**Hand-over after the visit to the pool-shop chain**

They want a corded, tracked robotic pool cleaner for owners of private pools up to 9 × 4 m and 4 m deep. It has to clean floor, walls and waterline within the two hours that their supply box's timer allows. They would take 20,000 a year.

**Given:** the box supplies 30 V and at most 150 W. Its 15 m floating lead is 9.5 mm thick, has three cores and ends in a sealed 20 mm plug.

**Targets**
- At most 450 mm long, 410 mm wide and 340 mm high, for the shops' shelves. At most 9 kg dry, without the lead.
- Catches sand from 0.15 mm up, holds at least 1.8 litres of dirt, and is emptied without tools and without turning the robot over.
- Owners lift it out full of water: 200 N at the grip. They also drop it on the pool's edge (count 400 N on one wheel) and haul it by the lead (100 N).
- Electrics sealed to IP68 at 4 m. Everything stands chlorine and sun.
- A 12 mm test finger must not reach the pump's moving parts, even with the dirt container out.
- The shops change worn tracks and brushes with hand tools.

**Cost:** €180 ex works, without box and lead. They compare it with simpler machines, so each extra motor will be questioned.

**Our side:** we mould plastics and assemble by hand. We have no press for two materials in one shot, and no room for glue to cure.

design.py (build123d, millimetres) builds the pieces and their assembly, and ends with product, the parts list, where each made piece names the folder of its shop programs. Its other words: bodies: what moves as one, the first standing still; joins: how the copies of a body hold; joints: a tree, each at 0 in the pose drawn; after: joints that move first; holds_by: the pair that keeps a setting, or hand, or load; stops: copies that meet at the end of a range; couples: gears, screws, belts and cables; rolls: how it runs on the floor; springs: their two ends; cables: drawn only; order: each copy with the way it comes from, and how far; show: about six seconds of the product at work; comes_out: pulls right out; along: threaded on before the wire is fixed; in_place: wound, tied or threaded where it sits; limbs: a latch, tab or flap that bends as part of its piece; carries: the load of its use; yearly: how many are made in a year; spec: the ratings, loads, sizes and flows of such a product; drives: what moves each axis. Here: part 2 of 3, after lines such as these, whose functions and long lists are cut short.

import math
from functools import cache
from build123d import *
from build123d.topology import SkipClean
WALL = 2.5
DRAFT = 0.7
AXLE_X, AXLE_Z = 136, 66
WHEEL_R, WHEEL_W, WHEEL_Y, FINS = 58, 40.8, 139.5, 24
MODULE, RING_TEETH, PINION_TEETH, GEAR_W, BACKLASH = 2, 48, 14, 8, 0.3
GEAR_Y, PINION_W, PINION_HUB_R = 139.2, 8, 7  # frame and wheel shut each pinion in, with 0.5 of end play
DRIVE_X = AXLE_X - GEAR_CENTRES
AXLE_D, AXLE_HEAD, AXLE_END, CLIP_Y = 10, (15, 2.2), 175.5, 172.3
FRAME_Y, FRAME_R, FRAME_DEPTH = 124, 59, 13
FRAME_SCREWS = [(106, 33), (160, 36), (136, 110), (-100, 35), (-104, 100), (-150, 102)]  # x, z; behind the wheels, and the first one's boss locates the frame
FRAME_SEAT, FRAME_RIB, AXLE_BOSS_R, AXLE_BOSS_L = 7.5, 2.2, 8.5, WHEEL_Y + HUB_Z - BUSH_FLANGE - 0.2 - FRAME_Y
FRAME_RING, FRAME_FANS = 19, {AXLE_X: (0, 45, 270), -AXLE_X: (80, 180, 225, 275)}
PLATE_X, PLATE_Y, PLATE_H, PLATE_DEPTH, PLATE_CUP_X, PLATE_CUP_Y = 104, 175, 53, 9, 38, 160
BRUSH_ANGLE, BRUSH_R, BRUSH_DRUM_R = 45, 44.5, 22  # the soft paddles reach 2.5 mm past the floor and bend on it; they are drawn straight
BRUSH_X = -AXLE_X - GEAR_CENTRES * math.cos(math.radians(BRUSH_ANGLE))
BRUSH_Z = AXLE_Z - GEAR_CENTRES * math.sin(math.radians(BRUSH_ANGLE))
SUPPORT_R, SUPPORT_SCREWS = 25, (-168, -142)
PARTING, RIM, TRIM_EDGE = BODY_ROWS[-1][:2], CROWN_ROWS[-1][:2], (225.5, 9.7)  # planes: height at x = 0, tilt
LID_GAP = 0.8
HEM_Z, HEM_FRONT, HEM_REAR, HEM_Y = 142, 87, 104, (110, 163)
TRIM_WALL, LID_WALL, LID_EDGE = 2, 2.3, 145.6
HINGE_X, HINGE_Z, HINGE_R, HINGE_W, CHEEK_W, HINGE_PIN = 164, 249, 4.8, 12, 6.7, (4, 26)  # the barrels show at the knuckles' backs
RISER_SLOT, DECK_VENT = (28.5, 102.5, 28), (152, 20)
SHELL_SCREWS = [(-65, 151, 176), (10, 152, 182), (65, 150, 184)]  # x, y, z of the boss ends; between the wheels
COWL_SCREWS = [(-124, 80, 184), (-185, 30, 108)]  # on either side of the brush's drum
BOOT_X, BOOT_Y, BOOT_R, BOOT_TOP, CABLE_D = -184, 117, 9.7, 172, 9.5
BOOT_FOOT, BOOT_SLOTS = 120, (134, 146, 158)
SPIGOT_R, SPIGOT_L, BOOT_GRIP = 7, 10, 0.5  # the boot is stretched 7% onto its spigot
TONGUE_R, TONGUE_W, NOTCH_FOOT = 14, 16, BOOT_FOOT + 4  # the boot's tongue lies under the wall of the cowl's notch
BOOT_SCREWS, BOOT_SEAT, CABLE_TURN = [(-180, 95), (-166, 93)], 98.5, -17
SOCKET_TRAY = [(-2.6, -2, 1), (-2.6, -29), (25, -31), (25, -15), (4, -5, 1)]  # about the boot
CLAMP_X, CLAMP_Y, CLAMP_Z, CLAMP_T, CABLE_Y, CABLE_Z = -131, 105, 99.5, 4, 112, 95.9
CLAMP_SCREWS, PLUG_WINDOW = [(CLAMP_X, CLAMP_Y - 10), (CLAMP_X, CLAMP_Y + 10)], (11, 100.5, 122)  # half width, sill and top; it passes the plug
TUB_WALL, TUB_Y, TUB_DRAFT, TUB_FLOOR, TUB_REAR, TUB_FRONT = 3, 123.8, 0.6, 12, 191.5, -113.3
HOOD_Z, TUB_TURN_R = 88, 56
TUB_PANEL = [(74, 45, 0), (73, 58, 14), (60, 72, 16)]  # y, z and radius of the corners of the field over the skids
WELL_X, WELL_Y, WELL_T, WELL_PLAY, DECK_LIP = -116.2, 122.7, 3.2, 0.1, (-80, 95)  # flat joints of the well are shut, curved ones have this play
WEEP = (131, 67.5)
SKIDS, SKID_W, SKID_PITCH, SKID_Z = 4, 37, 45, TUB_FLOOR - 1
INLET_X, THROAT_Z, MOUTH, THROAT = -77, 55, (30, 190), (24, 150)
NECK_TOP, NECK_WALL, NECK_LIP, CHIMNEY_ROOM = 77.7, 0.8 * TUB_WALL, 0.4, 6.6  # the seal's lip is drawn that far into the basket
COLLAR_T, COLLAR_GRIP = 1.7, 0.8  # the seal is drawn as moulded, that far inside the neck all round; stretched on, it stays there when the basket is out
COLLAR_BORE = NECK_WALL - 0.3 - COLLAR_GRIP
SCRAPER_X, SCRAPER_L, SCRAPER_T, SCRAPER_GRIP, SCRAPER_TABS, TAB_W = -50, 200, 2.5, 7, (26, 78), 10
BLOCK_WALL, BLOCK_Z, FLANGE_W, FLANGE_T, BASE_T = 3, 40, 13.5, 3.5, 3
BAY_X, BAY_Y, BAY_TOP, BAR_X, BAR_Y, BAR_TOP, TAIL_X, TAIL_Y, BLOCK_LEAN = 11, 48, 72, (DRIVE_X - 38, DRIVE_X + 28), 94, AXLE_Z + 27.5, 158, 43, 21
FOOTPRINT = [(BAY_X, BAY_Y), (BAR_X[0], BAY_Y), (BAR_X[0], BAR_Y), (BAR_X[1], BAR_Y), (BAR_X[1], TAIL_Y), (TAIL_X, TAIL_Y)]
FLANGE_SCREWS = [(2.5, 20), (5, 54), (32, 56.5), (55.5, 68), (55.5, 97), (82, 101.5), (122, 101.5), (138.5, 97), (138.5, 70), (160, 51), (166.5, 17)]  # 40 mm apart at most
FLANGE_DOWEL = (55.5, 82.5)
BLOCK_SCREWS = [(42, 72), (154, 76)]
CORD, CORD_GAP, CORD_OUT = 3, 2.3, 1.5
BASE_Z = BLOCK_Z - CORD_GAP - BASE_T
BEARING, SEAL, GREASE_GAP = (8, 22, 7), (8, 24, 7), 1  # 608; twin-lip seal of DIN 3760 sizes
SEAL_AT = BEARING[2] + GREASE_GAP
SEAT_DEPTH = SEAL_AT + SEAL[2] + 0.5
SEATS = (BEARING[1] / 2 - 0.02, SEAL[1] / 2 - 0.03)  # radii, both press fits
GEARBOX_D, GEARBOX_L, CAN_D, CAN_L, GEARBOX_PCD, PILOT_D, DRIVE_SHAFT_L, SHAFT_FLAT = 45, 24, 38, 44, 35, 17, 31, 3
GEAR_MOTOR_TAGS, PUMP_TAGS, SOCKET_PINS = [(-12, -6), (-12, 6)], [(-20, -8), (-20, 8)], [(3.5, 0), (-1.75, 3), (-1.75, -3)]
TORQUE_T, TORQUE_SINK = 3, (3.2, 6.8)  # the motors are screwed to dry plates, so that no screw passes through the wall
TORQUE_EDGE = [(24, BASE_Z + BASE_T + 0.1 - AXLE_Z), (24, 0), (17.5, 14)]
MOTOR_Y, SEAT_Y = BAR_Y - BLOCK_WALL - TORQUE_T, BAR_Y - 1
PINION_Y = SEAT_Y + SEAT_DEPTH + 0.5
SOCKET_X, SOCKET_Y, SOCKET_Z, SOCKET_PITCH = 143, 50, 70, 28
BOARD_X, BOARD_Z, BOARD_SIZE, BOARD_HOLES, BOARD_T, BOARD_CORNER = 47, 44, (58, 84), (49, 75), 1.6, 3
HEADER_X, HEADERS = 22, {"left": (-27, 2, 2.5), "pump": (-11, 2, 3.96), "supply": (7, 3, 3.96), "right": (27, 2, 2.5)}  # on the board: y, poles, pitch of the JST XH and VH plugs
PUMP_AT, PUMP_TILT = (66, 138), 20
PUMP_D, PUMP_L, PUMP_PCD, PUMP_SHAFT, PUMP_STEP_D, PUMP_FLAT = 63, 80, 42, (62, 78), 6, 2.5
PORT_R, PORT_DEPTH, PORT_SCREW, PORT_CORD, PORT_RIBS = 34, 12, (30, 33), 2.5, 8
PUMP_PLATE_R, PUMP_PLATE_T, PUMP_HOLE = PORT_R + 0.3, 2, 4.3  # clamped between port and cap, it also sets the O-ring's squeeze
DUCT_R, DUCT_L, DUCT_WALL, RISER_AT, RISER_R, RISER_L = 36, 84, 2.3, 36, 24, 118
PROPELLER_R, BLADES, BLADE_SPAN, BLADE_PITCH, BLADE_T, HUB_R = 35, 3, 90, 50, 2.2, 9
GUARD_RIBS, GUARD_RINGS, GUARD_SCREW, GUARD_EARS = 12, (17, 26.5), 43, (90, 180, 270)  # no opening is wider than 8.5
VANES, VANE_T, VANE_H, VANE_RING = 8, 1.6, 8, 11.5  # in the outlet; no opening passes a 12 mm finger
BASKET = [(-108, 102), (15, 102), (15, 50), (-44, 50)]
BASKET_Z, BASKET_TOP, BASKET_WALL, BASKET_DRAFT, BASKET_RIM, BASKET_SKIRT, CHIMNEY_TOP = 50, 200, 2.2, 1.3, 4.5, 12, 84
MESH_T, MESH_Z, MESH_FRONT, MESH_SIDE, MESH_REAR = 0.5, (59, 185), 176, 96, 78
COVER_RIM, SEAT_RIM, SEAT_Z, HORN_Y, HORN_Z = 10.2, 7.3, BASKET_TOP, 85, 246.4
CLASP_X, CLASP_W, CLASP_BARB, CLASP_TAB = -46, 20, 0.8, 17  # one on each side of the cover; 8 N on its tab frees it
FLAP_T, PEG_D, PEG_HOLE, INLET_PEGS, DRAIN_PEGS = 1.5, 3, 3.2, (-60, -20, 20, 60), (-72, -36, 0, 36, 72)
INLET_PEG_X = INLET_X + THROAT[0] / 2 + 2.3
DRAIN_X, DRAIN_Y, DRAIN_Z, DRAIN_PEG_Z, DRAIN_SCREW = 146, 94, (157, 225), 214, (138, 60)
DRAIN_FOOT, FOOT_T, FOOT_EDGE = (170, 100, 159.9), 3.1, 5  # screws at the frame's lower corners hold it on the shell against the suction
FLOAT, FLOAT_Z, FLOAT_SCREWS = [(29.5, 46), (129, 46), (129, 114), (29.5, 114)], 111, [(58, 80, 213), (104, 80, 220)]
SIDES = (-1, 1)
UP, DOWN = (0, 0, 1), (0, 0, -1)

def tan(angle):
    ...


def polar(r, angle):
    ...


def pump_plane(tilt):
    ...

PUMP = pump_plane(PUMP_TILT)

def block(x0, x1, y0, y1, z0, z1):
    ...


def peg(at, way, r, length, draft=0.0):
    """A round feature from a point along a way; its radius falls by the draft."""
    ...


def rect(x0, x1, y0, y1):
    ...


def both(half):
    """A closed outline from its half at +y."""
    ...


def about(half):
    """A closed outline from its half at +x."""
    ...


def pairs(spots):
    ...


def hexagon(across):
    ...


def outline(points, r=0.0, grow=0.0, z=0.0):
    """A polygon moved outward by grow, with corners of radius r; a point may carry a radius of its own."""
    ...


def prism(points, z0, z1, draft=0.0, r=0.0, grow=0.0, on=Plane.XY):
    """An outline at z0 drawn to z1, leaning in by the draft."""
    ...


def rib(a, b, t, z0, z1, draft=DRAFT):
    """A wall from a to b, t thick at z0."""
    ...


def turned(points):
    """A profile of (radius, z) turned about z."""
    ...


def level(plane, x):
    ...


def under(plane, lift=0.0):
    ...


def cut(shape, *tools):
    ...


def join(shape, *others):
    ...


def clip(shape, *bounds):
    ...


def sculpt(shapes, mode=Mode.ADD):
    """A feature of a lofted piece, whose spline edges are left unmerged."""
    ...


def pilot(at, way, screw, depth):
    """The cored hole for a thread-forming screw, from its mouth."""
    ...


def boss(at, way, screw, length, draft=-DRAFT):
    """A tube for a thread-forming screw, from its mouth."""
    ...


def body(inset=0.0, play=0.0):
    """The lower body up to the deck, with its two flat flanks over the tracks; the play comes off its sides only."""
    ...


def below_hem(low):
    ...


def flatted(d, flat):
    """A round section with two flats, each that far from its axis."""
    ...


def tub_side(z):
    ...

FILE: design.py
def frame_cups(grow=0.0):
    return [peg((side * PLATE_CUP_X, 0, -1), UP, 6.4 + grow, PLATE_CUP_Y - FRAME_Y - WALL + 1 + grow, 1.5) for side in SIDES]


def frame_ribs():
    """A spine and cross ribs; round each axle a fan of ribs to the rim and to the screws, tied by a ring."""
    high, reach = FRAME_DEPTH - 0.3, FRAME_R - 1.5
    ribs = [rib((-AXLE_X, 0), (AXLE_X, 0), FRAME_RIB, 2, high), *[rib((x, -reach), (x, reach), FRAME_RIB, 2, high) for x in (-75, 0, 75)]]
    for x, turns in FRAME_FANS.items():
        ribs += [Pos(x, 0) * rib((0, 0), polar(reach, turn), FRAME_RIB, 2, high) for turn in turns]
        ribs += [Pos(x, 0) * rib((0, 0), (a - x, z - AXLE_Z), FRAME_RIB + 0.8, 2, high) for a, z in FRAME_SCREWS if a * x > 0]
        ribs.append(Pos(x, 0) * turned([(FRAME_RING, 2), (FRAME_RING + FRAME_RIB, 2), (FRAME_RING + FRAME_RIB - 0.12, high), (FRAME_RING + 0.12, high)]))
    return ribs


def frame_sockets(grow=0.0):
    """They take the tub's bosses."""
    return [peg((x, z - AXLE_Z, FRAME_SEAT + grow), DOWN, (4.6 if k else 4.35) + grow, FRAME_SEAT + grow + 1, -DRAFT) for k, (x, z) in enumerate(FRAME_SCREWS)]


@cache
def make_left_frame():
    top, axles = GEAR_Y - FRAME_Y - 0.2, [(side * AXLE_X, 0) for side in SIDES]
    pinions, screws = [(DRIVE_X, 0), (BRUSH_X, BRUSH_Z - AXLE_Z)], [(x, z - AXLE_Z) for x, z in FRAME_SCREWS]
    with BuildPart() as frame:
        with BuildSketch():
            SlotCenterToCenter(2 * AXLE_X, 2 * FRAME_R)
        extrude(amount=FRAME_DEPTH, taper=DRAFT)
        with BuildSketch(Plane.XY.offset(FRAME_DEPTH)):
            SlotCenterToCenter(2 * AXLE_X, 2 * (FRAME_R - WALL))
        extrude(amount=WALL - FRAME_DEPTH, taper=DRAFT, mode=Mode.SUBTRACT)
        add(frame_ribs())
        for at in axles:
            add([peg((*at, 1), UP, AXLE_BOSS_R, AXLE_BOSS_L - 1, DRAFT), peg((*at, 1), UP, 10.3, AXLE_HEAD[1] + WALL - 1, DRAFT)])
            add([peg((*at, 0), UP, AXLE_D / 2 - 0.04, AXLE_BOSS_L), peg((*at, 0), UP, AXLE_HEAD[0] / 2 + 0.2, AXLE_HEAD[1]), turned([(0, 2), (5.7, 2), (4.9, 2.8), (0, 2.8)]).moved(Pos(*at))], mode=Mode.SUBTRACT)
        for at in pinions:
            add(peg((*at, 1), UP, PINION_HUB_R + 2.8, top - 1, DRAFT))
            add(peg((*at, top), DOWN, PINION_HUB_R + 0.25, top, 0.55), mode=Mode.SUBTRACT)
        for at in screws:
            add(peg((*at, 1), UP, 7.2, FRAME_DEPTH - 1, DRAFT))
            add([peg((*at, 0), UP, 2.25, FRAME_DEPTH), peg((*at, FRAME_SEAT + WALL), UP, 4.6, 4, -DRAFT), peg((*at, 0), UP, 5.3, 1, 45)], mode=Mode.SUBTRACT)
        add([clip(cup, block(-60, 60, -20, 20, 1, 60)) for cup in frame_cups(WALL)])
        add([*frame_sockets(), *frame_cups(), *[peg((side * PLATE_CUP_X, 0, 20), UP, 2.2, 20) for side in SIDES]], mode=Mode.SUBTRACT)
    return frame.part


@cache
def make_right_frame():
    with BuildPart() as frame:
        add(make_left_frame())
        mirror(about=Plane.XZ, mode=Mode.REPLACE)
    return frame.part


def plate_form(inset=0.0):
    """The face lies on z = 0; it is bevelled toward each wheel."""
    arch = turned([(0, -20), (WHEEL_R + 1.5 + inset, -20), (WHEEL_R + 1.7 + inset, -5 - inset), (WHEEL_R + 14 + inset, 1 - inset), (0, 1 - inset)])
    return cut(prism(rect(-PLATE_X, PLATE_X, -PLATE_H, PLATE_H), -PLATE_DEPTH, -inset, DRAFT, grow=-inset), *[Pos(side * AXLE_X, 0) * arch for side in SIDES])


@cache
def make_side_plate():
    with BuildPart() as plate:
        add(plate_form())
        add(plate_form(WALL), mode=Mode.SUBTRACT)
        add([boss((side * PLATE_CUP_X, 0, PLATE_CUP_Y - PLATE_Y), UP, 4.2, PLATE_Y - PLATE_CUP_Y - WALL) for side in SIDES])
        add([rib((x, 2 - PLATE_H), (x, PLATE_H - 2), 1.4, -WALL, -8) for x in (-60, 0, 60)])
    return plate.part


# ---------------------------------------------------------------- Tub, basket and drain

def under_sill(drop=0.0):
    return Pos(0, 0, -drop) * below_hem(HEM_REAR)


def rear_trim(drop=0.0):
    """What is cut away above the rear sill, on which the shell's hem stands."""
    return cut(prism([(230, 95), (178, 95), (141, 250), (230, 250)], -200, 200, on=Plane.XZ), under_sill(drop))


def front_trim():
    """What is cut away above the hood's nose."""
    return prism([(-230, HOOD_Z + TUB_WALL), (-173, HOOD_Z + TUB_WALL), (-163, 170), (-230, 170)], -200, 200, on=Plane.XZ)


def tub_form(inset=0.0):
    plan = both([(-194 - 4 * inset, 50, 40), (-191 - 4 * inset, 100, 20), (-185 - 4 * inset, TUB_Y), (TUB_REAR, TUB_Y, 22)])
    turn = (AXLE_X + TUB_TURN_R, TUB_FLOOR, TUB_TURN_R)
    side = [(-230, 160), (-230, HOOD_Z), (TUB_FRONT - 1.3, HOOD_Z, 5), (TUB_FRONT, TUB_FLOOR, 9), turn, (turn[0], 160)]
    swell = prism([(0, 160), (0, SKID_Z), (turn[0] + 1, SKID_Z, TUB_TURN_R - 2), (turn[0] + 1, 160)], -130, 130, grow=-inset, on=Plane.XZ)
    skids = [prism(rect(AXLE_X - 10, 200, y - SKID_W / 2, y + SKID_W / 2), 80, 0, 1, grow=-inset) for y in [(k - (SKIDS - 1) / 2) * SKID_PITCH for k in range(SKIDS)]]
    hull = prism(side, -130, 130, grow=-inset, on=Plane.XZ).fuse(*[clip(swell, skid) for skid in skids])
    channel = prism(rect(SCRAPER_X - 1.5, SCRAPER_X + 1.5, -SCRAPER_L / 2 - 0.2, SCRAPER_L / 2 + 0.2), TUB_FLOOR - 1, TUB_FLOOR + SCRAPER_GRIP + 0.8 * inset, DRAFT, grow=0.8 * inset)
    return cut(clip(prism(plan, HEM_Z + TUB_WALL, 0, TUB_DRAFT, grow=-inset), hull), channel, inlet(0.8 * inset))


def inlet(grow=0.0):
    """A funnel and a neck that ends under the basket's flap."""
    ends = [(MOUTH, TUB_FLOOR - 1), (THROAT, THROAT_Z), ([size - 0.6 for size in THROAT], NECK_TOP)]
    return Solid.make_loft([outline(rect(INLET_X - w / 2, INLET_X + w / 2, -l / 2, l / 2), 5, grow, z) for (w, l), z in ends], ruled=True)


def towers(grow=0.0):
    """Cups from which screws reach the shell and the cowl; their hollows run on below."""
    foot = lambda y: (HEM_Z if abs(y) > TUB_Y else HOOD_Z) - 1.6 * (WALL - grow)
    return [peg((x, y, z - WALL + grow), DOWN, 4.8 + grow, z - WALL + grow - foot(y), -1) for x, y, z in pairs([*SHELL_SCREWS, *COWL_SCREWS])]


def well_front(z):
    return WELL_X - 1.9 + (z - HOOD_Z) * tan(0.55)


def well_walls():
    """They rise to the deck and to the basket's cover, and follow the shell down to the sill."""
    front = rib((WELL_X, -WELL_Y - 0.2), (WELL_X, WELL_Y + 0.2), 2 * (WELL_X - well_front(HOOD_Z)), HOOD_Z, SEAT_Z, 0.55)
    front = clip(front, join(under(PARTING, -LID_GAP - WALL), prism(both(BASKET), 190, SEAT_Z + 1, r=12, grow=COVER_RIM + 0.4)))
    sides = [cut(rib((WELL_X - 1.5, side * WELL_Y), (175, side * WELL_Y), WELL_T, HEM_Z + 2, 240, 0.55), rear_trim()) for side in SIDES]
    tails = [cut(clip(rib((145, side * (WELL_Y - 0.8)), (195, side * (WELL_Y - 0.8)), 2.8, 108, 200, 0.55), Pos(-1.5, 0) * rear_trim(2)), under_sill(1.5)) for side in SIDES]
    return [front, block(WELL_X - 6, WELL_X, -WELL_Y, WELL_Y, HOOD_Z + 0.5, HOOD_Z + TUB_WALL), *[clip(wall, body(WALL, WELL_PLAY)) for wall in (*sides, *tails)]]


def cable_hole():
    """A window for the plug, and under it a notch in which the cable lies."""
    (half, sill, top), r = PLUG_WINDOW, CABLE_D / 2 + 0.1
    edge = about([(r, CABLE_Z - r, r - 0.1), (r, sill), (half, sill, 2), (half, top, 2)])
    return Pos(0, CLAMP_Y) * prism(edge, WELL_X + 2, WELL_X - 3, -0.6, on=Plane.YZ)


def over_ledge(top):
    """All above the underside of the ledges over the tracks."""
    return prism(about([(TUB_Y - 1, HEM_Z), (300, HEM_Z + (300 - TUB_Y) * tan(0.6)), (300, top)]), -300, 300, on=Plane.YZ)


def frame_bosses(side):
    return [peg((x, side * (FRAME_Y + FRAME_SEAT), z), (0, -side, 0), 4.3, FRAME_Y + FRAME_SEAT - tub_side(z) + 1, -DRAFT) for x, z in FRAME_SCREWS]


def frame_holes(side):
    pilots = [pilot((x, side * (FRAME_Y + FRAME_SEAT), z), (0, -side, 0), 4.2, FRAME_SEAT + 5) for x, z in FRAME_SCREWS]
    return [*pilots, peg((DRIVE_X, side * (FRAME_Y - 5), AXLE_Z), (0, side, 0), PINION_HUB_R + 0.5, 6)]


@cache
def make_tub():
    floor, hood, posts = TUB_FLOOR + TUB_WALL, HOOD_Z + TUB_WALL, ((CLAMP_Z, CLAMP_SCREWS), (BOOT_SEAT, BOOT_SCREWS))
    with BuildPart() as tub:
        add(tub_form())
        sculpt(clip(over_ledge(HEM_Z + 20), block(-200, 200, -200, 200, 0, HEM_Z + TUB_WALL), body(WALL + 0.6)))
        sculpt(clip(cut(under_sill(), under_sill(TUB_WALL)), block(170, 210, 0.5 - TUB_Y, TUB_Y - 0.5, 90, 130), body(0.8)))
        sculpt([tub_form(TUB_WALL), front_trim(), rear_trim()], Mode.SUBTRACT)
        sculpt(clip(prism(about(TUB_PANEL), 180, 200, on=Plane.YZ), prism([(TUB_REAR - 1.9, 40), (200, 40), (200, 80), (TUB_REAR - 1.45, 80)], -80, 80, on=Plane.XZ)), Mode.SUBTRACT)
        sculpt([*well_walls(), *frame_bosses(-1), *frame_bosses(1)])
        sculpt([block(SCRAPER_X - 1.35, SCRAPER_X + 1.35, side * y - TAB_W / 2 - 0.1, side * y + TAB_W / 2 + 0.1, TUB_FLOOR + 5, TUB_FLOOR + 12) for y in SCRAPER_TABS for side in SIDES], Mode.SUBTRACT)
        sculpt([cable_hole(), *[peg((*at, SKID_Z), UP, 2, TUB_WALL) for at in pairs([WEEP])]], Mode.SUBTRACT)
        sculpt(peg((0, 0, TUB_FLOOR), DOWN, 6, TUB_FLOOR - SKID_Z, 20))  # a pad for the sprue
        sculpt(towers(WALL))
        sculpt([*towers(), *[peg((x, y, z + 1), DOWN, 2.2, 5) for x, y, z in pairs([*SHELL_SCREWS, *COWL_SCREWS])]], Mode.SUBTRACT)
        sculpt([clip(boss((x, y, BASE_Z), DOWN, 4.2, 22), tub_form(1)) for x, y in pairs(BLOCK_SCREWS)])
        sculpt([rib((x0, side * 88), (x1, side * 88), 2.2, floor - 1, BASKET_Z - 0.6, 0.55) for x0, x1 in ((TUB_FRONT + 2, -95), (-40, 8)) for side in SIDES])  # the basket hangs by its cover just over these, which catch it if that is off
        sculpt([peg((*at, z), DOWN, 3.6, z - hood, -DRAFT) for z, spots in posts for at in spots])
        sculpt([pilot((*at, z), DOWN, 3.5, z - HOOD_Z) for z, spots in posts for at in spots], Mode.SUBTRACT)
        sculpt([*[peg((x, 0, hood), DOWN, 1.9, TUB_WALL) for x in SUPPORT_SCREWS], *frame_holes(-1), *frame_holes(1)], Mode.SUBTRACT)
    return tub.part


def scraper_outline():
    """A blade with arrow-headed tabs, which are pulled through the roof of its channel; x is the height."""
    top, neck = TUB_FLOOR + SCRAPER_GRIP, TAB_W / 2
    catch = top + 0.8 * TUB_WALL + 0.1
    tab = [(top, neck), (catch, neck), (catch, neck + 0.8), (catch + 5, neck - 1.5)]
    return both([(2, SCRAPER_L / 2), (top, SCRAPER_L / 2), *[(z, y + side) for y in SCRAPER_TABS[::-1] for z, side in both(tab)]])


@cache
def make_scraper():
    with BuildPart() as scraper:
        add(prism(scraper_outline(), 0, SCRAPER_T, r=0.2))
    return scraper.part


def round_throat(*rings):
    """A loft through outlines that stand so far outside the inlet's throat, each at its height."""
    w, l = THROAT
    return Solid.make_loft([outline(rect(-w / 2, w / 2, -l / 2, l / 2), 5, grow, z) for grow, z in rings], ruled=True)


@cache
def make_inlet_seal():
    """A collar stretched over the inlet's neck; its lip bears under the basket's chimney, so that no dirty water passes by the mesh."""
    grip, pad, lip = COLLAR_BORE, NECK_TOP + 1.5, CHIMNEY_TOP - BASKET_WALL + NECK_LIP
    with BuildPart() as seal:
        add(round_throat((grip + COLLAR_T, NECK_TOP - 6), (grip + COLLAR_T + 0.1, pad - 0.2), (grip + 3.4, lip)))
        add([round_throat((grip, NECK_TOP - 6), (grip - 0.1, NECK_TOP)), round_throat((-0.3, NECK_TOP), (-0.3, pad)), round_throat((grip + COLLAR_T - 0.7, pad), (grip + 2.6, lip))], mode=Mode.SUBTRACT)
    return seal.part


def boot_holes(reach=1):
    """From the foot, over the socket's spigot and on round the cable, which it grips; and the bell at the top."""
    r, bore, step, waist = CABLE_D / 2 - 0.2, SPIGOT_R - BOOT_GRIP, BOOT_FOOT + SPIGOT_L + 0.5, BOOT_TOP - 8
    foot = turned([(0, BOOT_FOOT - reach), (bore, BOOT_FOOT - reach), (bore, BOOT_FOOT), (bore - 0.15, step), (r + 0.2, step), (r - 0.15, waist), (0, waist)])
    bell = turned([(0, waist), (r - 0.15, waist), (r + 0.8, BOOT_TOP - 2), (BOOT_R - 2.3, BOOT_TOP - 2), (BOOT_R - 2, BOOT_TOP), (BOOT_R - 2, BOOT_TOP + reach), (0, BOOT_TOP + reach)])
    return [foot, bell]


def boot_tongue():
    """The cowl shuts it in, so that a pull on the cable can't lift the boot off its spigot."""
    flange = turned([(0, BOOT_FOOT), (TONGUE_R, BOOT_FOOT, 0.6), (TONGUE_R, NOTCH_FOOT - 0.4, 0.6), (0, NOTCH_FOOT + 0.3)])
    return clip(flange, prism(rect(-TONGUE_W / 2, TONGUE_W / 2, BOOT_FOOT - 2, NOTCH_FOOT + 2), 0, TONGUE_R + 1, 3, on=Plane.YZ))


@cache
def make_boot():
    """It is threaded on the cable before the plug is fitted, and comes with the finished lead."""
    with BuildPart() as boot:
        add(turned([(0, BOOT_FOOT), (BOOT_R - 0.7, BOOT_FOOT, 0.6), (BOOT_R, BOOT_TOP, 1), (0, BOOT_TOP)]))
        add(boot_tongue())
        add(boot_holes(), mode=Mode.SUBTRACT)
        add([prism(rect(-12, 12, z - 1.5, z + 1.5), way * 2.5, way * 12, -3, on=Plane.YZ) for z in BOOT_SLOTS for way in SIDES], mode=Mode.SUBTRACT)
    return boot.part


def socket_hollows(grow=0.0):
    """The cable's bore, the slot by which it is snapped in and bends away, and the tray for the screws."""
    r, top, floor = CABLE_D / 2 + 0.1, BOOT_FOOT + SPIGOT_L + 1, BOOT_SEAT + TUB_WALL
    bore = turned([(0, 95 - grow), (2 + grow, 95 - grow), (r + grow, 104), (r + 0.3 + grow, top), (0, top)])
    slot = Rot(0, 0, CABLE_TURN) * prism(rect(0, 12, 0.4 - r, r - 0.4), 98, top, -0.55)
    tray = cut(prism(SOCKET_TRAY, BOOT_FOOT, floor - grow, DRAFT, r=5, grow=grow - WALL), peg((0, 0, BOOT_FOOT), DOWN, BOOT_R - 0.6 - grow, 25, -DRAFT))
    return [bore, slot, tray]


@cache
def make_boot_socket():
    """It stands on the tub's hood and takes the cable's side pull."""
    foot, r = HOOD_Z + TUB_WALL, BOOT_R - 0.7
    with BuildPart() as socket:
        add(turned([(0, foot), (3, foot), (6.6, 99, 12), (r - 0.5, 111, 30), (r, BOOT_FOOT), (SPIGOT_R, BOOT_FOOT), (SPIGOT_R - 0.1, BOOT_FOOT + SPIGOT_L - 1), (SPIGOT_R - 0.8, BOOT_FOOT + SPIGOT_L), (0, BOOT_FOOT + SPIGOT_L)]))
        add(prism(SOCKET_TRAY, BOOT_FOOT, BOOT_SEAT, DRAFT, r=5))
        add([*socket_hollows(), *[peg((x - BOOT_X, y - BOOT_Y, BOOT_SEAT), UP, 1.9, TUB_WALL) for x, y in BOOT_SCREWS]], mode=Mode.SUBTRACT)
    return socket.part


@cache
def make_cable_clamp():
    """A ribbed saddle with a screw on each side of the cable; its shutter lies on the well's wall and closes the plug's window."""
    (half, _, top), foot, back, r = PLUG_WINDOW, HOOD_Z + TUB_WALL + 0.3, well_front(CLAMP_Z), CABLE_D / 2
    span, deck = (CLAMP_Y - half - 3.5, CLAMP_Y + half + 3.5), CLAMP_Z + CLAMP_T
    shutter = prism([(well_front(foot), foot), (well_front(top + 2), top + 2), (back - 2.1, top + 2), (back - 2.6, CLAMP_Z), (back - 2.5, foot)], -span[1], -span[0], on=Plane.XZ)
    with BuildPart() as clamp:
        add(clip(shutter, join(*[prism(rect(back - 5, back + 5, *span), CLAMP_Z, z, DRAFT) for z in (foot, top + 2)])))
        add(prism(rect(CLAMP_X - 9, back - 1, *span), CLAMP_Z, deck, DRAFT))
        add([rib((x, span[0] + 1), (x, span[1] - 1), 2.6, deck, deck + 5) for x in (CLAMP_X - 6, CLAMP_X + 6)])
        add([rib((x, CLAMP_Y - 5.5), (x, CLAMP_Y + 5.5), 2.4, CLAMP_Z, CLAMP_Z - 0.8, 45) for x in (CLAMP_X - 6, CLAMP_X, CLAMP_X + 6)])  # teeth that bite the sheath
        add(Pos(0, CLAMP_Y) * prism(about([(r + 0.2, foot - 1), (r, CABLE_Z + r, r - 0.2)]), back - 3, back + 1, on=Plane.YZ), mode=Mode.SUBTRACT)
        add([peg((*at, CLAMP_Z), UP, 1.9, CLAMP_T) for at in CLAMP_SCREWS], mode=Mode.SUBTRACT)
    return clamp.part


def chimney(grow=0.0):
    w, l = THROAT
    return prism(rect(INLET_X - w / 2, INLET_X + w / 2, -l / 2, l / 2), BASKET_Z - 1, CHIMNEY_TOP - BASKET_WALL + grow, 1, r=5, grow=grow + CHIMNEY_ROOM)


def basket_form(inset=0.0):
    return cut(prism(both(BASKET), BASKET_TOP, BASKET_Z + inset, BASKET_DRAFT, r=12, grow=-inset), chimney(inset))


def mesh_places():
    """Flush in the inner face of each wall: origin at the rim, x along the wall, z inward."""
    (front, half), (rear, _), _, (notch, _) = BASKET
    walls = [((front, 0), 0), (((front + rear) / 2, -half), 90), (((front + rear) / 2, half), -90), ((notch, 0), 180)]
    return [Pos(*at, BASKET_TOP) * Rot(0, 0, turn) * Pos(BASKET_WALL, 0) * Rot(0, -BASKET_DRAFT, 0) * Plane.YZ.location * Pos(0, 0, -MESH_T) for at, turn in walls]


def basket_windows(reach=14):
    """For each wall, its windows."""
    low, high = [z - BASKET_TOP for z in MESH_Z]
    rows = [(low + 5, (low + high) / 2 - 3), ((low + high) / 2 + 3, high - 5)]
    columns = lambda width, n: [(-width / 2 + 5 + k * (width - 4) / n, -width / 2 - 1 + (k + 1) * (width - 4) / n) for k in range(n)]
    sizes = [(MESH_FRONT, 3), (MESH_SIDE, 2), (MESH_SIDE, 2), (MESH_REAR, 1)]
    return [[place * prism(rect(*column, *row), 1, -reach, -3, r=4) for column in columns(*size) for row in rows] for place, size in zip(mesh_places(), sizes)]


def mesh_panels(proud=0.0):
    """They lie on the mould's core, and the basket's frame is moulded through their edges."""
    return [place * prism(mesh_outline(width), 0, MESH_T + proud, r=2) for place, width in zip(mesh_places(), (MESH_FRONT, MESH_SIDE, MESH_SIDE, MESH_REAR))]


def stud(at, way, staked):
    """A peg for a flap: as moulded, or with its end melted down to a head."""
    if not staked:
        return peg(at, way, PEG_D / 2, FLAP_T + 3.4)
    return join(peg(at, way, PEG_D / 2, FLAP_T), peg(Vector(at) + Vector(way) * FLAP_T, way, 2.8, 1.3, 30))


@cache
def make_basket(staked=True):
    w, l = THROAT
    with BuildPart() as basket:
        add(basket_form())
        add(prism(both(BASKET), BASKET_TOP - BASKET_SKIRT, BASKET_TOP, DRAFT, r=12, grow=BASKET_RIM))
        add(cut(prism(both(BASKET), BASKET_TOP - BASKET_SKIRT, BASKET_TOP - BASKET_WALL, DRAFT, r=12, grow=BASKET_RIM - 1.9), basket_form()), mode=Mode.SUBTRACT)
        add(basket_form(BASKET_WALL), mode=Mode.SUBTRACT)
        add([window for wall in basket_windows() for window in wall], mode=Mode.SUBTRACT)
        add(mesh_panels(0.2), mode=Mode.SUBTRACT)
        add(prism(rect(INLET_X - w / 2, INLET_X + w / 2 - 1, -l / 2, l / 2), CHIMNEY_TOP - 3, CHIMNEY_TOP + 1, r=4), mode=Mode.SUBTRACT)
        add([stud((INLET_PEG_X, y, CHIMNEY_TOP), UP, staked) for y in INLET_PEGS])
    return basket.part


def grip_hollows(grow=0.0):
    return [prism(rect(x - 11, x + 11, -36, 36), BASKET_TOP + BASKET_WALL, BASKET_TOP - 16 - grow, 2, r=7, grow=grow) for x in (INLET_X - 14.5, INLET_X + 14.5)]


def horns(inset=0.0):
    """The shut lid holds the basket down by these."""
    return [peg((INLET_X, side * HORN_Y, BASKET_TOP), UP, 9 - inset, HORN_Z - BASKET_TOP - inset, 4) for side in SIDES]


def hook_windows(grow=0.0):
    edge = BASKET[0][1] + BASKET_RIM
    return [prism(rect(CLASP_X - CLASP_W / 2 - 1, CLASP_X + CLASP_W / 2 + 1, side * (edge - 2.2), side * (edge + 0.2)), BASKET_TOP - BASKET_SKIRT - 0.1, BASKET_TOP + 3, -0.7, grow=grow) for side in SIDES]


@cache
def make_basket_cover():
    edge, catch = BASKET[0][1] + BASKET_RIM + 0.2, BASKET_TOP - BASKET_SKIRT - 0.1
    barb, end = edge - 0.2 - CLASP_BARB, catch - CLASP_TAB
    clasp = [(barb, BASKET_TOP + 1), (edge + 2.1, BASKET_TOP + 1), (edge + 1.8, end), (edge + 0.9, end), (edge + 0.2, end + 2), (edge + 0.05, catch - 4), (barb, catch - 0.6)]  # a finger goes in behind the tab
    with BuildPart() as cover:
        add(prism(both(BASKET), BASKET_TOP, BASKET_TOP + BASKET_WALL, r=12, grow=COVER_RIM))
        add(cut(prism(both(BASKET), BASKET_TOP, BASKET_TOP - 5, 3, r=12, grow=-BASKET_WALL - 0.25), prism(both(BASKET), BASKET_TOP, BASKET_TOP - 5, -1, r=12, grow=-BASKET_WALL - 2)))
        add([clip(prism([(side * y, z) for y, z in clasp], -100, 0, on=Plane.YZ), prism(rect(CLASP_X - CLASP_W / 2, CLASP_X + CLASP_W / 2, -120, 120), BASKET_TOP + 2, end, DRAFT)) for side in SIDES])
        add(grip_hollows(BASKET_WALL - 0.2))
        add(horns())
        add([*grip_hollows(), *hook_windows(), *horns(2)], mode=Mode.SUBTRACT)
    return cover.part


def mesh_outline(width):
    return rect(-width / 2, width / 2, *[z - BASKET_TOP for z in MESH_Z])


def mesh(width):  # woven polyester of 100 micron, 40% open, as a plain sheet
    with BuildPart() as panel:
        add(prism(mesh_outline(width), 0, MESH_T, r=2))
    return panel.part


def make_front_mesh():
    return mesh(MESH_FRONT)


def make_side_mesh():
    return mesh(MESH_SIDE)


def make_rear_mesh():
    return mesh(MESH_REAR)

INLET_FLAP = rect(-THROAT[0] - 7, 4.6, -THROAT[1] / 2 - 5, THROAT[1] / 2 + 5)
DRAIN_FLAP = rect(DRAIN_Z[0] + 4 - DRAIN_PEG_Z, 6, 5 - DRAIN_Y, DRAIN_Y - 5)


def flap(edge, pegs):
    with BuildPart() as sheet:
        add(prism(edge, 0, FLAP_T, r=4))
        with Locations([(0, y, FLAP_T) for y in pegs]):
            Hole(PEG_HOLE / 2)
    return sheet.part


def make_inlet_flap():
    return flap(INLET_FLAP, INLET_PEGS)


def make_drain_flap():
    return flap(DRAIN_FLAP, DRAIN_PEGS)


def drain_foot(side):
    x, y, _ = DRAIN_FOOT
    return prism(rect(side * (DRAIN_Y - 6), side * (y + FOOT_EDGE), DRAIN_Z[0], DRAIN_Z[0] + FOOT_T), DRAIN_X, x + FOOT_EDGE, DRAFT, on=Plane.YZ)


def foot_slot(side):
    """It is open to the front, so that the foot hooks behind its screw."""
    (x, y, z), r = DRAIN_FOOT, 1.85
    plan = [(DRAIN_X - 1, y - r - 1.6), (x, y - r), (x, y + r), (x - 5, y + r + 0.35), (x - 5, y + FOOT_EDGE + 1), (DRAIN_X - 1, y + FOOT_EDGE + 2.5)]
    return join(prism([(a, side * b) for a, b in plan], z - 7, z + 4), peg((x, side * y, z - 7), UP, r, 11))


@cache
def make_drain_frame(staked=True):
    (x, y), edge = DRAIN_SCREW, rect(-DRAIN_Y, DRAIN_Y, *DRAIN_Z)
    with BuildPart() as frame:
        sculpt(prism(edge, DRAIN_X, 200, DRAFT, r=5, on=Plane.YZ))
        sculpt([cut(drain_foot(side), foot_slot(side)) for side in SIDES])
        sculpt(prism(edge, DRAIN_X + LID_WALL, 200, -DRAFT, r=5, grow=-WALL, on=Plane.YZ), Mode.SUBTRACT)
        sculpt(body(WALL, WELL_PLAY), Mode.INTERSECT)
        sculpt([prism(rect(y0 + 2, y0 + 39, DRAIN_Z[0] + 9, DRAIN_PEG_Z - 7), DRAIN_X - 1, DRAIN_X + 4, r=4, on=Plane.YZ) for y0 in (-82, -41, 0, 41)], Mode.SUBTRACT)
        sculpt([stud((DRAIN_X + LID_WALL, at, DRAIN_PEG_Z), (1, 0, 0), staked) for at in DRAIN_PEGS])
        for side in SIDES:
            sculpt(prism(rect(side * y - 8, side * y + 8, DRAIN_Z[1] - 2.6, DRAIN_Z[1]), DRAIN_X + 1, x - 5, 0.55, on=Plane.YZ))
            sculpt([peg((x, side * y, DRAIN_Z[1] - 4), UP, 1.85, 5), block(x - 6, x, side * y - 1.9, side * y + 1.9, DRAIN_Z[1] - 4, DRAIN_Z[1] + 1)], Mode.SUBTRACT)
    return frame.part


@cache
def make_float():
    middle = FLOAT_SCREWS[0][1]
    with BuildPart() as foam:
        add(clip(prism([(x, y - middle) for x, y in FLOAT], 240, FLOAT_Z, 1, r=8), under(PARTING, -LID_GAP - WALL - 0.2)))
        for x, _, z in FLOAT_SCREWS:
            add([peg((x, 0, z), DOWN, 6.5, z - FLOAT_Z, -1), peg((x, 0, z), UP, 3.8, 30, -1)], mode=Mode.SUBTRACT)
    return foam.part


# ---------------------------------------------------------------- Motor block and pump; pump pieces have z along the pump, x toward the outlet

def housing_form(inset=0.0):
    """Board bay, motor bar and pump stem. It is drawn square to the pump's axis, so its front walls lean back."""
    low, lean, slack = BLOCK_Z - inset, lambda z: (z - BLOCK_Z) * tan(BLOCK_LEAN), 0.2 * inset
    bay = Solid.make_loft([outline(rect(BAY_X + lean(z), DRIVE_X, -BAY_Y, BAY_Y), 7, -inset - (z - low) * tan(1), z) for z in (low, BAY_TOP - inset)], ruled=True)
    arch = [(BAR_X[0] + lean(20), 20), (BAR_X[1] + 0.35, 20), (BAR_X[1] - 0.9, BAR_TOP, 26), (BAR_X[0] + lean(BAR_TOP), BAR_TOP, 26)]
    ends = prism(both([(-130, BAR_Y + 100 * tan(slack)), (-20, BAR_Y - 10 * tan(slack))]), 40, -130, grow=-inset, on=PUMP)
    bar = clip(prism(arch, -100, 100, grow=-inset, on=Plane.XZ), ends)
    stem = prism(both([(-130, TAIL_Y + 0.8), (PORT_R + 4, TAIL_Y - 2, 16)]), -PORT_DEPTH - inset, -170, grow=-inset, on=pump_plane(PUMP_TILT + slack))
    return join(bay, *[clip(part, block(0, TAIL_X - inset, -110, 110, low, 200)) for part in (bar, stem)])


def motor_seats():
    """Flat lands for the torque plates in the bar's drafted ends."""
    spots, face = [PUMP.to_local_coords(Vector(DRIVE_X + way * GEARBOX_PCD / 2, 0, AXLE_Z)) for way in SIDES], MOTOR_Y + TORQUE_T
    return [clip(prism(rect(p.X - 8, -20, side * face, side * (face + 1.2)), p.Z - 3.5, p.Z + 3.5, on=PUMP), housing_form(1)) for p in spots for side in SIDES]


def through_flange(wire):
    """An outline on the flange's underside, drawn through it square to the pump's axis."""
    return Solid.extrude(Face(wire), (FLANGE_T * tan(PUMP_TILT), 0, FLANGE_T))


def flange_slots(r=1.9):
    return [through_flange(outline(rect(x - r - FLANGE_T * tan(PUMP_TILT), x + r, y - r, y + r), r - 0.1, z=BLOCK_Z)) for x, y in pairs([*FLANGE_SCREWS, FLANGE_DOWEL])]


def port_screws():
    return [(a * PORT_SCREW[0], b * PORT_SCREW[1]) for a in SIDES for b in SIDES]


def seal_boss():
    return peg((0, 0, 0), UP, SEAL[1] / 2 + 2.8, SEAT_DEPTH, DRAFT)


def seal_bore():
    """The seat of a bearing on z = 0 and, on a step of its own, that of a lip seal; the shoulder behind touches only the outer ring."""
    (r, seal), hole, back = SEATS, BEARING[1] / 2 - 2, -BLOCK_WALL - 1
    return turned([(0, back), (hole, back), (hole, 0), (r, 0), (r, SEAL_AT - 0.6), (r + 0.3, SEAL_AT), (seal, SEAL_AT), (seal, SEAT_DEPTH - 1), (seal + 0.4, SEAT_DEPTH), (0, SEAT_DEPTH)])


def across(x, y, z, side, spin=0.0):
    """A place on that side with z pointing outboard; the spin is that seen from the left."""
    return Plane(origin=(x, side * y, z), x_dir=(1, 0, 0), z_dir=(0, side, 0)).location * Rot(0, 0, -side * spin)


def bar_bore(side):
    return across(DRIVE_X, SEAT_Y, AXLE_Z, side) * seal_bore()


def socket_holes():
    at = across(SOCKET_X, SOCKET_Y, SOCKET_Z, 1)
    return [at * peg((0, 0, 0), DOWN, 7.2, 13, 0.55), *[at * peg((0, way * SOCKET_PITCH / 2, 0), DOWN, 1.15, 7.5) for way in SIDES]]


def port_bore():
    """Its ribs guide the motor's can and carry the pump plate."""
    deep = PORT_DEPTH + BLOCK_WALL + 1
    ribs = [Rot(0, 0, 360 * (k + 0.5) / PORT_RIBS) * rib((PUMP_D / 2 + 0.3, 0), (PORT_R + 1, 0), 2.8, -deep, -PUMP_PLATE_T, 0.55) for k in range(PORT_RIBS)]
    return PUMP.location * cut(peg((0, 0, 0), DOWN, PORT_R, deep, 0.55), *ribs)


@cache
def make_housing():
    with BuildPart() as housing:
        add(housing_form())
        add(through_flange(outline(both(FLANGE), z=BLOCK_Z)))
        add(PUMP.location * peg((0, 0, -PORT_DEPTH - 1), UP, PORT_R + 3.3, PORT_DEPTH + 1 - PUMP_PLATE_T, DRAFT))
        add([PUMP.location * boss((*at, 0), DOWN, 4.2, PORT_DEPTH) for at in port_screws()])
        add([across(DRIVE_X, SEAT_Y, AXLE_Z, side) * seal_boss() for side in SIDES])
        add([across(SOCKET_X, SOCKET_Y, SOCKET_Z, 1) * peg((0, k * SOCKET_PITCH / 2, 0), DOWN, 3.2 if k else 9.8, 9, -DRAFT) for k in (-1, 0, 1)])
        add(housing_form(BLOCK_WALL), mode=Mode.SUBTRACT)
        add(motor_seats())
        add([port_bore(), bar_bore(-1), bar_bore(1), *socket_holes(), *flange_slots()], mode=Mode.SUBTRACT)
    return housing.part


FLANGE = [(x + a * FLANGE_W, y + FLANGE_W, r) for (x, y), a, r in zip(FOOTPRINT, (-1, -1, -1, 1, 1, 1), (12, 3, 10, 10, 3, 12))]
CORD_PATH = both([(*p, r) for p, r in zip(FOOTPRINT, (7, 10, 3.5, 3.5, 10, 3.5))])


def cord_band(out, inside, z0, z1):
    return cut(prism(CORD_PATH, z0, z1, grow=CORD_OUT + out), prism(CORD_PATH, z0, z1, grow=CORD_OUT - inside))


def board_posts():
    return [(BOARD_X + a * BOARD_HOLES[0] / 2, b * BOARD_HOLES[1] / 2) for a in SIDES for b in SIDES]


def motor_saddle(side):
    """It carries a gear motor's can and shuts the gearbox in against the end wall."""
    y, top = side * (MOTOR_Y - GEARBOX_L - 0.1 - 1.4), BASE_Z + BASE_T
    walls = [rib((DRIVE_X - 19, y), (DRIVE_X + 19, y), 2.8, top, AXLE_Z - 9, 0.55), *[rib((x, y), (x, y - side * 12), 2.2, top, AXLE_Z - 17) for x in (DRIVE_X - 12, DRIVE_X + 12)]]
    return cut(join(*walls), peg((DRIVE_X, 0, AXLE_Z), (0, side, 0), CAN_D / 2 + 0.1, MOTOR_Y))


def base_socket(x, y):
    """It takes one of the tub's rear bosses, closely along x, and so puts the motors' shafts in line with the frames."""
    hole = rect(x - 4.4, x + 4.4, y - 4.7, y + 4.7)
    return cut(prism(hole, BASE_Z, BASE_Z - 3, DRAFT, r=4.3, grow=2), prism(hole, BASE_Z, BASE_Z - 3, -6, r=4.3))


@cache
def make_base():
    top = BASE_Z + BASE_T
    ears = [*FLANGE[:1], (BLOCK_SCREWS[0][0] - 7, FLANGE[0][1], 3), (BLOCK_SCREWS[0][0] - 7, 80, 7), (FLANGE[2][0], 80, 3), *FLANGE[2:4], (FLANGE[3][0], 84, 3), (161, 84, 7), (FLANGE[5][0], FLANGE[5][1], 8)]
    with BuildPart() as base:
        add(prism(both(ears), BASE_Z, top))
        add(cord_band(3.9, 3.9, top, BLOCK_Z))
        add(cord_band(2.1, 2.1, top, BLOCK_Z), mode=Mode.SUBTRACT)
        for at in pairs(FLANGE_SCREWS):
            add([peg((*at, top), UP, 3.6, CORD_GAP), peg((*at, BASE_Z), DOWN, 3.6, 5, DRAFT)])
        for at in pairs([FLANGE_DOWEL]):
            add([peg((*at, top), UP, 1.87, CORD_GAP + FLANGE_T), peg((*at, BLOCK_Z + FLANGE_T), UP, 1.87, 1, 30)])
        add([*[motor_saddle(side) for side in SIDES], *[base_socket(*at) for at in pairs(BLOCK_SCREWS[1:])]])
        add([rib((8, y), (160, y), 2, BASE_Z, BASE_Z - 5) for y in (-36, -12, 12, 36)] + [rib((DRIVE_X + x, -BAR_Y - 6), (DRIVE_X + x, BAR_Y + 6), 2, BASE_Z, BASE_Z - 5) for x in (-12, 12)])
        add([peg((*at, z), way, 3.1, high, DRAFT) for at in board_posts() for z, way, high in ((top, UP, BOARD_Z - top), (BASE_Z, DOWN, 3))])
        add([pilot((*at, BOARD_Z), DOWN, 2.9, 9) for at in board_posts()], mode=Mode.SUBTRACT)
        add([pilot((*at, BLOCK_Z), DOWN, 3.5, 12) for at in pairs(FLANGE_SCREWS)] + [peg((*at, BASE_Z), UP, 2.25, BASE_T) for at in pairs(BLOCK_SCREWS)], mode=Mode.SUBTRACT)
    return base.part


@cache
def make_torque_plate():
    """Its foot stands on the block's base and takes the gear motor's torque."""
    with BuildPart() as plate:
        add(prism(about(TORQUE_EDGE), 0, TORQUE_T, r=2))
        with Locations((0, 0, TORQUE_T)):
            Hole(PILOT_D / 2 + 0.05)
            with GridLocations(GEARBOX_PCD, 0, 2, 1):
                CounterSinkHole(TORQUE_SINK[0] / 2, TORQUE_SINK[1] / 2, counter_sink_angle=90)
    return plate.part


@cache
def make_pump_plate():
    with BuildPart() as plate:
        with BuildSketch():
            Circle(PUMP_PLATE_R)
            Circle(PILOT_D / 2 + 0.05, mode=Mode.SUBTRACT)
            with GridLocations(0, PUMP_PCD, 1, 2):
                Circle(PUMP_HOLE / 2, mode=Mode.SUBTRACT)
        extrude(amount=PUMP_PLATE_T)
    return plate.part


def header_pins(name):
    """Where the poles of a plug stand on the board, from pole 1."""
    y, poles, pitch = HEADERS[name]
    return [(HEADER_X, y + pitch * (k - (poles - 1) / 2)) for k in range(poles)]


@cache
def make_board():
    with BuildPart() as board:
        with BuildSketch():
            RectangleRounded(*BOARD_SIZE, BOARD_CORNER)
            with GridLocations(*BOARD_HOLES, 2, 2):
                Circle(1.6, mode=Mode.SUBTRACT)
        extrude(amount=BOARD_T)
    return board.part


def port_flange(r, z0, z1):
    """A disc with an ear at each of the port's screws."""
    with BuildPart() as flange:
        with BuildSketch(Plane.XY.offset(z0)):
            Circle(r)
            for at in port_screws():
                SlotCenterPoint((0, 0), at, 11)
            with Locations(port_screws()):
                Circle(2.25, mode=Mode.SUBTRACT)
        extrude(amount=z1 - z0)
    return flange.part


def head_pockets(grow=0.0):
    """Blind, for the heads of the pump motor's screws, by which they also key its plate."""
    return [peg((0, way * PUMP_PCD / 2, 0), UP, 4.2 + grow, 3.5 + grow, DRAFT) for way in SIDES]


@cache
def make_pump_cap():
    with BuildPart() as cap:
        add(port_flange(PORT_R + 5.6, 0, BLOCK_WALL))
        add(turned([(PORT_R + 3.4, 0), (PORT_R + 3.45, -3.4), (PORT_R + 3.9, -4), (PORT_R + 5.5, -4), (PORT_R + 5.6, 0)]))
        add([Pos(0, 0, BLOCK_WALL) * seal_boss(), *head_pockets(WALL)])
        add([Pos(0, 0, BLOCK_WALL) * seal_bore(), *head_pockets()], mode=Mode.SUBTRACT)
    return cap.part


def guard_holes():
    return [pilot((*polar(GUARD_SCREW, turn), DUCT_L), DOWN, 3.5, 10) for turn in GUARD_EARS]


def duct_bores():
    """From the cap, from the guard and from the outlet."""
    throat = RISER_AT + RISER_R + 3
    return [peg((0, 0, throat), DOWN, DUCT_R, throat + 10, -0.55), peg((0, 0, throat), UP, DUCT_R, 40, -0.55), peg((RISER_L + 20, 0, RISER_AT), (-1, 0, 0), RISER_R + 0.2, RISER_L, 0.55)]


def guard_ear(turn, z0, z1):
    return Rot(0, 0, turn) * prism(both([(DUCT_R + 1, 4), (GUARD_SCREW + 3.8, 3.8, 3.6)]), z0, z1)


def riser_flange():
    """It lies under the deck and shuts the slot through which the riser passes."""
    front, rear, half = RISER_SLOT
    middle, reach = (front + rear) / 2, (rear - front) / 2 + 6
    plate = prism([(0, 0), (half + 5, -0.3), (half + 5, -2.1), (0, -2.5), (-half - 5, -2.1), (-half - 5, -0.3)], -reach, reach, on=Plane.YZ)
    return PUMP.location.inverse() * Pos(middle, 0, level(PARTING, middle) - LID_GAP - WALL) * Rot(0, -PARTING[1], 0) * plate


@cache
def make_duct():
    with BuildPart() as duct:
        add(port_flange(DUCT_R + 3, BLOCK_WALL, 2 * BLOCK_WALL))
        add(turned([(0, BLOCK_WALL), (DUCT_R + 3, BLOCK_WALL), (DUCT_R + 3, 2 * BLOCK_WALL), (DUCT_R + DUCT_WALL + 0.2, DUCT_L), (0, DUCT_L)]))
        add(peg((RISER_L, 0, RISER_AT), (-1, 0, 0), RISER_R + DUCT_WALL, RISER_L, 0.55))
        add([riser_flange(), *[guard_ear(turn, DUCT_L - 12, DUCT_L) for turn in GUARD_EARS]])
        add([*duct_bores(), *guard_holes()], mode=Mode.SUBTRACT)
    return duct.part


@cache
def make_guard():
    ring = lambda r, t, high: turned([(r, 0), (r + t, 0), (r + t - 0.1, high), (r + 0.1, high)])
    with BuildPart() as guard:
        add([ring(DUCT_R + 0.2, DUCT_WALL + 0.2, 7), *[ring(r, 1.8, 7) for r in GUARD_RINGS], turned([(7, 0), (8.8, 0), (8.7, 7), (0, 7), (0, 5), (6.9, 5)])])
        add([rib(polar(8, 360 * k / GUARD_RIBS), polar(DUCT_R + 1.2, 360 * k / GUARD_RIBS), 1.8, 0, 7) for k in range(GUARD_RIBS)])
        add([guard_ear(turn, 0, WALL) for turn in GUARD_EARS])
        add([peg((*polar(GUARD_SCREW, turn), 0), UP, 1.9, WALL) for turn in GUARD_EARS], mode=Mode.SUBTRACT)
    return guard.part


@cache
def make_outlet_guard():
    """A ring of vanes on the riser's mouth; their lower ends centre it in the bore."""
    ring = lambda r, t: turned([(r, 0), (r + t, 0), (r + t - 0.1, VANE_H), (r + 0.1, VANE_H)])
    turns = [360 * k / VANES for k in range(VANES)]
    with BuildPart() as guard:
        add([ring(RISER_R, DUCT_WALL), ring(VANE_RING, VANE_T)])
        add([rib(polar(-RISER_R - 1, turn), polar(RISER_R + 1, turn), VANE_T, 0, VANE_H) for turn in (0, 90)])
        add([rib(polar(VANE_RING + 0.8, turn), polar(RISER_R + 1, turn), VANE_T, 0, VANE_H) for turn in turns[1::2]])
        nose = prism([(RISER_R - 6, 0), (RISER_R - 0.1, 0), (RISER_R - 0.2, -2), (RISER_R - 0.8, -3), (RISER_R - 3, -3)], 0.1 - VANE_T / 2, VANE_T / 2 - 0.1, on=Plane.XZ)
        add([Rot(0, 0, turn) * nose for turn in turns])
    return guard.part


def helicoids(section, span):
    """A section of (radius, z) screwed through that span, once for each blade."""
    angles = [span * (k / 6 - 0.5) for k in range(7)]
    sector = Solid.make_loft([Rot(0, 0, a) * Pos(0, 0, BLADE_PITCH * a / 360) * Plane.XZ.location * outline(section) for a in angles])
    return [Rot(0, 0, 360 * k / BLADES) * sector for k in range(BLADES)]


@cache
def make_propeller():
    half = (PUMP_SHAFT[1] - PUMP_SHAFT[0]) / 2 + 0.15
    with BuildPart() as propeller:
        add(peg((0, 0, -half), UP, HUB_R - 1, 2 * half))
        sculpt([clip(sector, block(-10, 10, -10, 10, -half, half)) for sector in helicoids([(2, -20), (HUB_R - 0.3, -20), (HUB_R, 0), (HUB_R - 0.3, 20), (2, 20)], 360 / BLADES)])
        sculpt(helicoids([(HUB_R - 1, -BLADE_T / 2), (PROPELLER_R, -BLADE_T / 2), (PROPELLER_R, BLADE_T / 2), (HUB_R - 1, BLADE_T / 2)], BLADE_SPAN))
        sculpt(turned([(4.9, -half), (HUB_R - 1.9, -half), (HUB_R - 2.1, half - WALL), (5.1, half - WALL)]), Mode.SUBTRACT)
        extrude(Pos(0, 0, half) * flatted(PUMP_STEP_D + 0.02, PUMP_FLAT + 0.01), 8, DOWN, mode=Mode.SUBTRACT)
        extrude(Pos(0, 0, half - 8) * flatted(PUMP_STEP_D + 0.02, PUMP_FLAT + 0.01), 2 * half - 8, DOWN, taper=-0.55, mode=Mode.SUBTRACT)
    return propeller.part


# ---------------------------------------------------------------- Bought parts

@cache
def make_screw(d, length, head, high, point=0.0):
    """A pan head screw with a cross recess; a point marks the thread-forming kind."""
    tip = [(0, -length), (0.1 * d, -length), (d / 2, point - length)] if point else [(0, -length), (0.39 * d, -length), (d / 2, 0.12 * d - length)]
    with BuildPart() as screw:
        add(turned([*tip, (d / 2, 0), (head / 2, 0), (head / 2, high, 0.55 * high), (0, high)]))
        add([Rot(0, 0, turn) * prism(about([(0.1 * d, 0.35 * high), (0.5 * d, high)]), -0.11 * d, 0.11 * d, on=Plane.XZ) for turn in (0, 90)], mode=Mode.SUBTRACT)
    return screw.part


@cache
def make_countersunk_screw(d, length):
    """ISO 10642, from the top of its head."""
    with BuildPart() as screw:
        add(turned([(0, -length), (0.39 * d, -length), (d / 2, 0.11 * d - length), (d / 2, -0.62 * d), (1.12 * d, 0), (0, 0)]))
        add(prism(hexagon(2 * d / 3), -0.37 * d, 0), mode=Mode.SUBTRACT)
    return screw.part


def make_tapping_screw(d, length):
    return make_screw(d, length, round(1.9 * d, 1), round(0.83 * d, 1), 0.8 * d)


@cache
def make_ring(bore, outside, high):
    with BuildPart() as ring:
        with BuildSketch():
            Circle(outside / 2)
            Circle(bore / 2, mode=Mode.SUBTRACT)
        extrude(amount=high)
    return ring.part


@cache
def make_clip():
    with BuildPart() as e_clip:
        with BuildSketch():
            Circle(8)
            Circle(4, mode=Mode.SUBTRACT)
            with Locations((5, 0)):
                Rectangle(10, 7, mode=Mode.SUBTRACT)
        extrude(amount=1)
    return e_clip.part


@cache
def make_hinge_pin():  # the three ridges on its middle third are left off
    r, length = HINGE_PIN[0] / 2, HINGE_PIN[1]
    with BuildPart() as pin:
        add(turned([(0, 0), (r - 0.3, 0), (r, 0.3), (r, length - 0.3), (r - 0.3, length), (0, length)]))
    return pin.part


@cache
def make_lip_seal():
    r, h, w = SEAL[0] / 2, (SEAL[1] - SEAL[0]) / 2, SEAL[2]
    half = [(1, 0.4), (0.93, 0.5), (0.76, 0.5), (0.72, 0.45), (0.72, 0.1), (0.3, 0.1), (0.3, 0.45), (0.23, 0.45), (0, 0.3), (0.18, 0.08)]
    with BuildPart() as seal:
        add(turned([(r + a * h, (0.5 + b) * w) for a, b in both(half)]))
    return seal.part


@cache
def make_port_ring():
    with BuildPart() as ring:
        Torus(PORT_R + 0.5 + PORT_CORD / 2, PORT_CORD / 2)
    return ring.part


@cache
def make_block_ring():
    path = outline(CORD_PATH, grow=CORD_OUT)
    with BuildPart() as ring:
        add(Solid.sweep(Plane(origin=path @ 0, z_dir=path % 0).location * Face(Wire.make_circle(CORD / 2)), path))
    return ring.part


def motor_tags(z, spots):
    return [block(x - 0.4, x + 0.4, y - 1.5, y + 1.5, z - 3, z) for x, y in spots]


@cache
def make_gear_motor():
    with BuildPart() as motor:
        add(turned([(4.1, 2), (PILOT_D / 2, 2), (PILOT_D / 2, 0), (GEARBOX_D / 2, 0, 0.5), (GEARBOX_D / 2, -GEARBOX_L, 1), (CAN_D / 2, -GEARBOX_L), (CAN_D / 2, -GEARBOX_L - CAN_L, 2), (0, -GEARBOX_L - CAN_L), (0, -12), (4.1, -12)]))
        add(motor_tags(-GEARBOX_L - CAN_L, GEAR_MOTOR_TAGS))
        add([peg((way * GEARBOX_PCD / 2, 0, 0), DOWN, 1.5, 8) for way in SIDES], mode=Mode.SUBTRACT)
    return motor.part


@cache
def make_gear_motor_shaft():
    r = BEARING[0] / 2
    with BuildPart() as shaft:
        add(turned([(0, -11.9), (r, -11.9), (r, DRIVE_SHAFT_L - 1.5), (r - 0.7, DRIVE_SHAFT_L), (0, DRIVE_SHAFT_L)]))
        add([block(way * SHAFT_FLAT, way * r, -r, r, PINION_Y - MOTOR_Y - 0.1, DRIVE_SHAFT_L) for way in SIDES], mode=Mode.SUBTRACT)
    return shaft.part


@cache
def make_pump_motor():
    with BuildPart() as motor:
        add(turned([(4.1, 2), (PILOT_D / 2, 2), (PILOT_D / 2, 0), (PUMP_D / 2, 0, 1), (PUMP_D / 2, -PUMP_L, 3), (0, -PUMP_L), (0, -60), (4.1, -60)]))
        add(motor_tags(-PUMP_L, PUMP_TAGS))
        add([peg((0, way * PUMP_PCD / 2, 0), DOWN, 2, 9) for way in SIDES], mode=Mode.SUBTRACT)
    return motor.part


@cache
def make_pump_shaft():
    r, step, (shoulder, end) = BEARING[0] / 2, PUMP_STEP_D / 2, PUMP_SHAFT
    with BuildPart() as shaft:
        add(turned([(0, -59.9), (r, -59.9), (r, shoulder - 1), (r - 0.3, shoulder), (step, shoulder), (step, end - 0.4), (step - 0.4, end), (1.5, end), (1.5, end - 10), (0, end - 10)]))
        add([block(way * PUMP_FLAT, way * r, -r, r, shoulder, end) for way in SIDES], mode=Mode.SUBTRACT)
    return shaft.part


@cache
def make_socket():
    with BuildPart() as socket:
        with BuildSketch():
            Circle(10)
            SlotCenterToCenter(SOCKET_PITCH, 8, rotation=90)
            with GridLocations(0, SOCKET_PITCH, 1, 2):
                Circle(1.55, mode=Mode.SUBTRACT)
        extrude(amount=3)
        add([peg((0, 0, 3), UP, 8, 9), peg((0, 0, 0), DOWN, 7, 11)])
        add([peg((*at, -11), DOWN, 0.8, 3) for at in SOCKET_PINS])
    return socket.part


@cache
def make_plug():
    with BuildPart() as plug:
        add(turned([(8, 0), (10, 0), (10, 14, 1), (8.5, 16), (8, 26, 1), (CABLE_D / 2, 26), (CABLE_D / 2, 20), (0, 20), (0, 9), (8, 9)]))
    return plug.part


# ---------------------------------------------------------------- Assembly

def facing(point, way):
    return Plane(origin=point, z_dir=way).location


def on_pump(n, y, s):
    return list(PUMP.from_local_coords((n, y, s)))


WHEELS = [(side, x) for side in SIDES for x in (-AXLE_X, AXLE_X)]
BRUSH_SPIN = 250
FRONT_SPIN = (BRUSH_SPIN - 180 - BRUSH_ANGLE) * PINION_TEETH / RING_TEETH
WHEEL_PLACES = [across(x, WHEEL_Y, AXLE_Z, side, FRONT_SPIN if x < 0 else 0) for side, x in WHEELS]
TORQUE_PLACES = [across(DRIVE_X, MOTOR_Y, AXLE_Z, side, 0 if side < 0 else 180) for side in SIDES]
SHAFT_SEATS = [across(DRIVE_X, SEAT_Y, AXLE_Z, -1), across(DRIVE_X, SEAT_Y, AXLE_Z, 1), PUMP.location * Pos(0, 0, BLOCK_WALL)]

if __name__ == "__main__":
    side_mesh, inner_ring, outer_ring = make_side_mesh(), make_ring(BEARING[0], 12.5, BEARING[2]), make_ring(12.6, BEARING[1], BEARING[2])
    tapping = make_tapping_screw
    assembly = Compound(children=[
        Pos() * make_tub(),  # Tub-1
        Plane(origin=(SCRAPER_X + SCRAPER_T / 2, 0, 0), x_dir=UP, z_dir=(-1, 0, 0)).location * make_scraper(),  # Scraper-1
        Pos(INLET_X, 0, 0) * make_inlet_seal(),  # Inlet seal-1
        across(0, FRAME_Y, AXLE_Z, -1) * make_left_frame(),  # Left frame-1
        across(0, FRAME_Y, AXLE_Z, 1) * make_right_frame(),  # Right frame-1
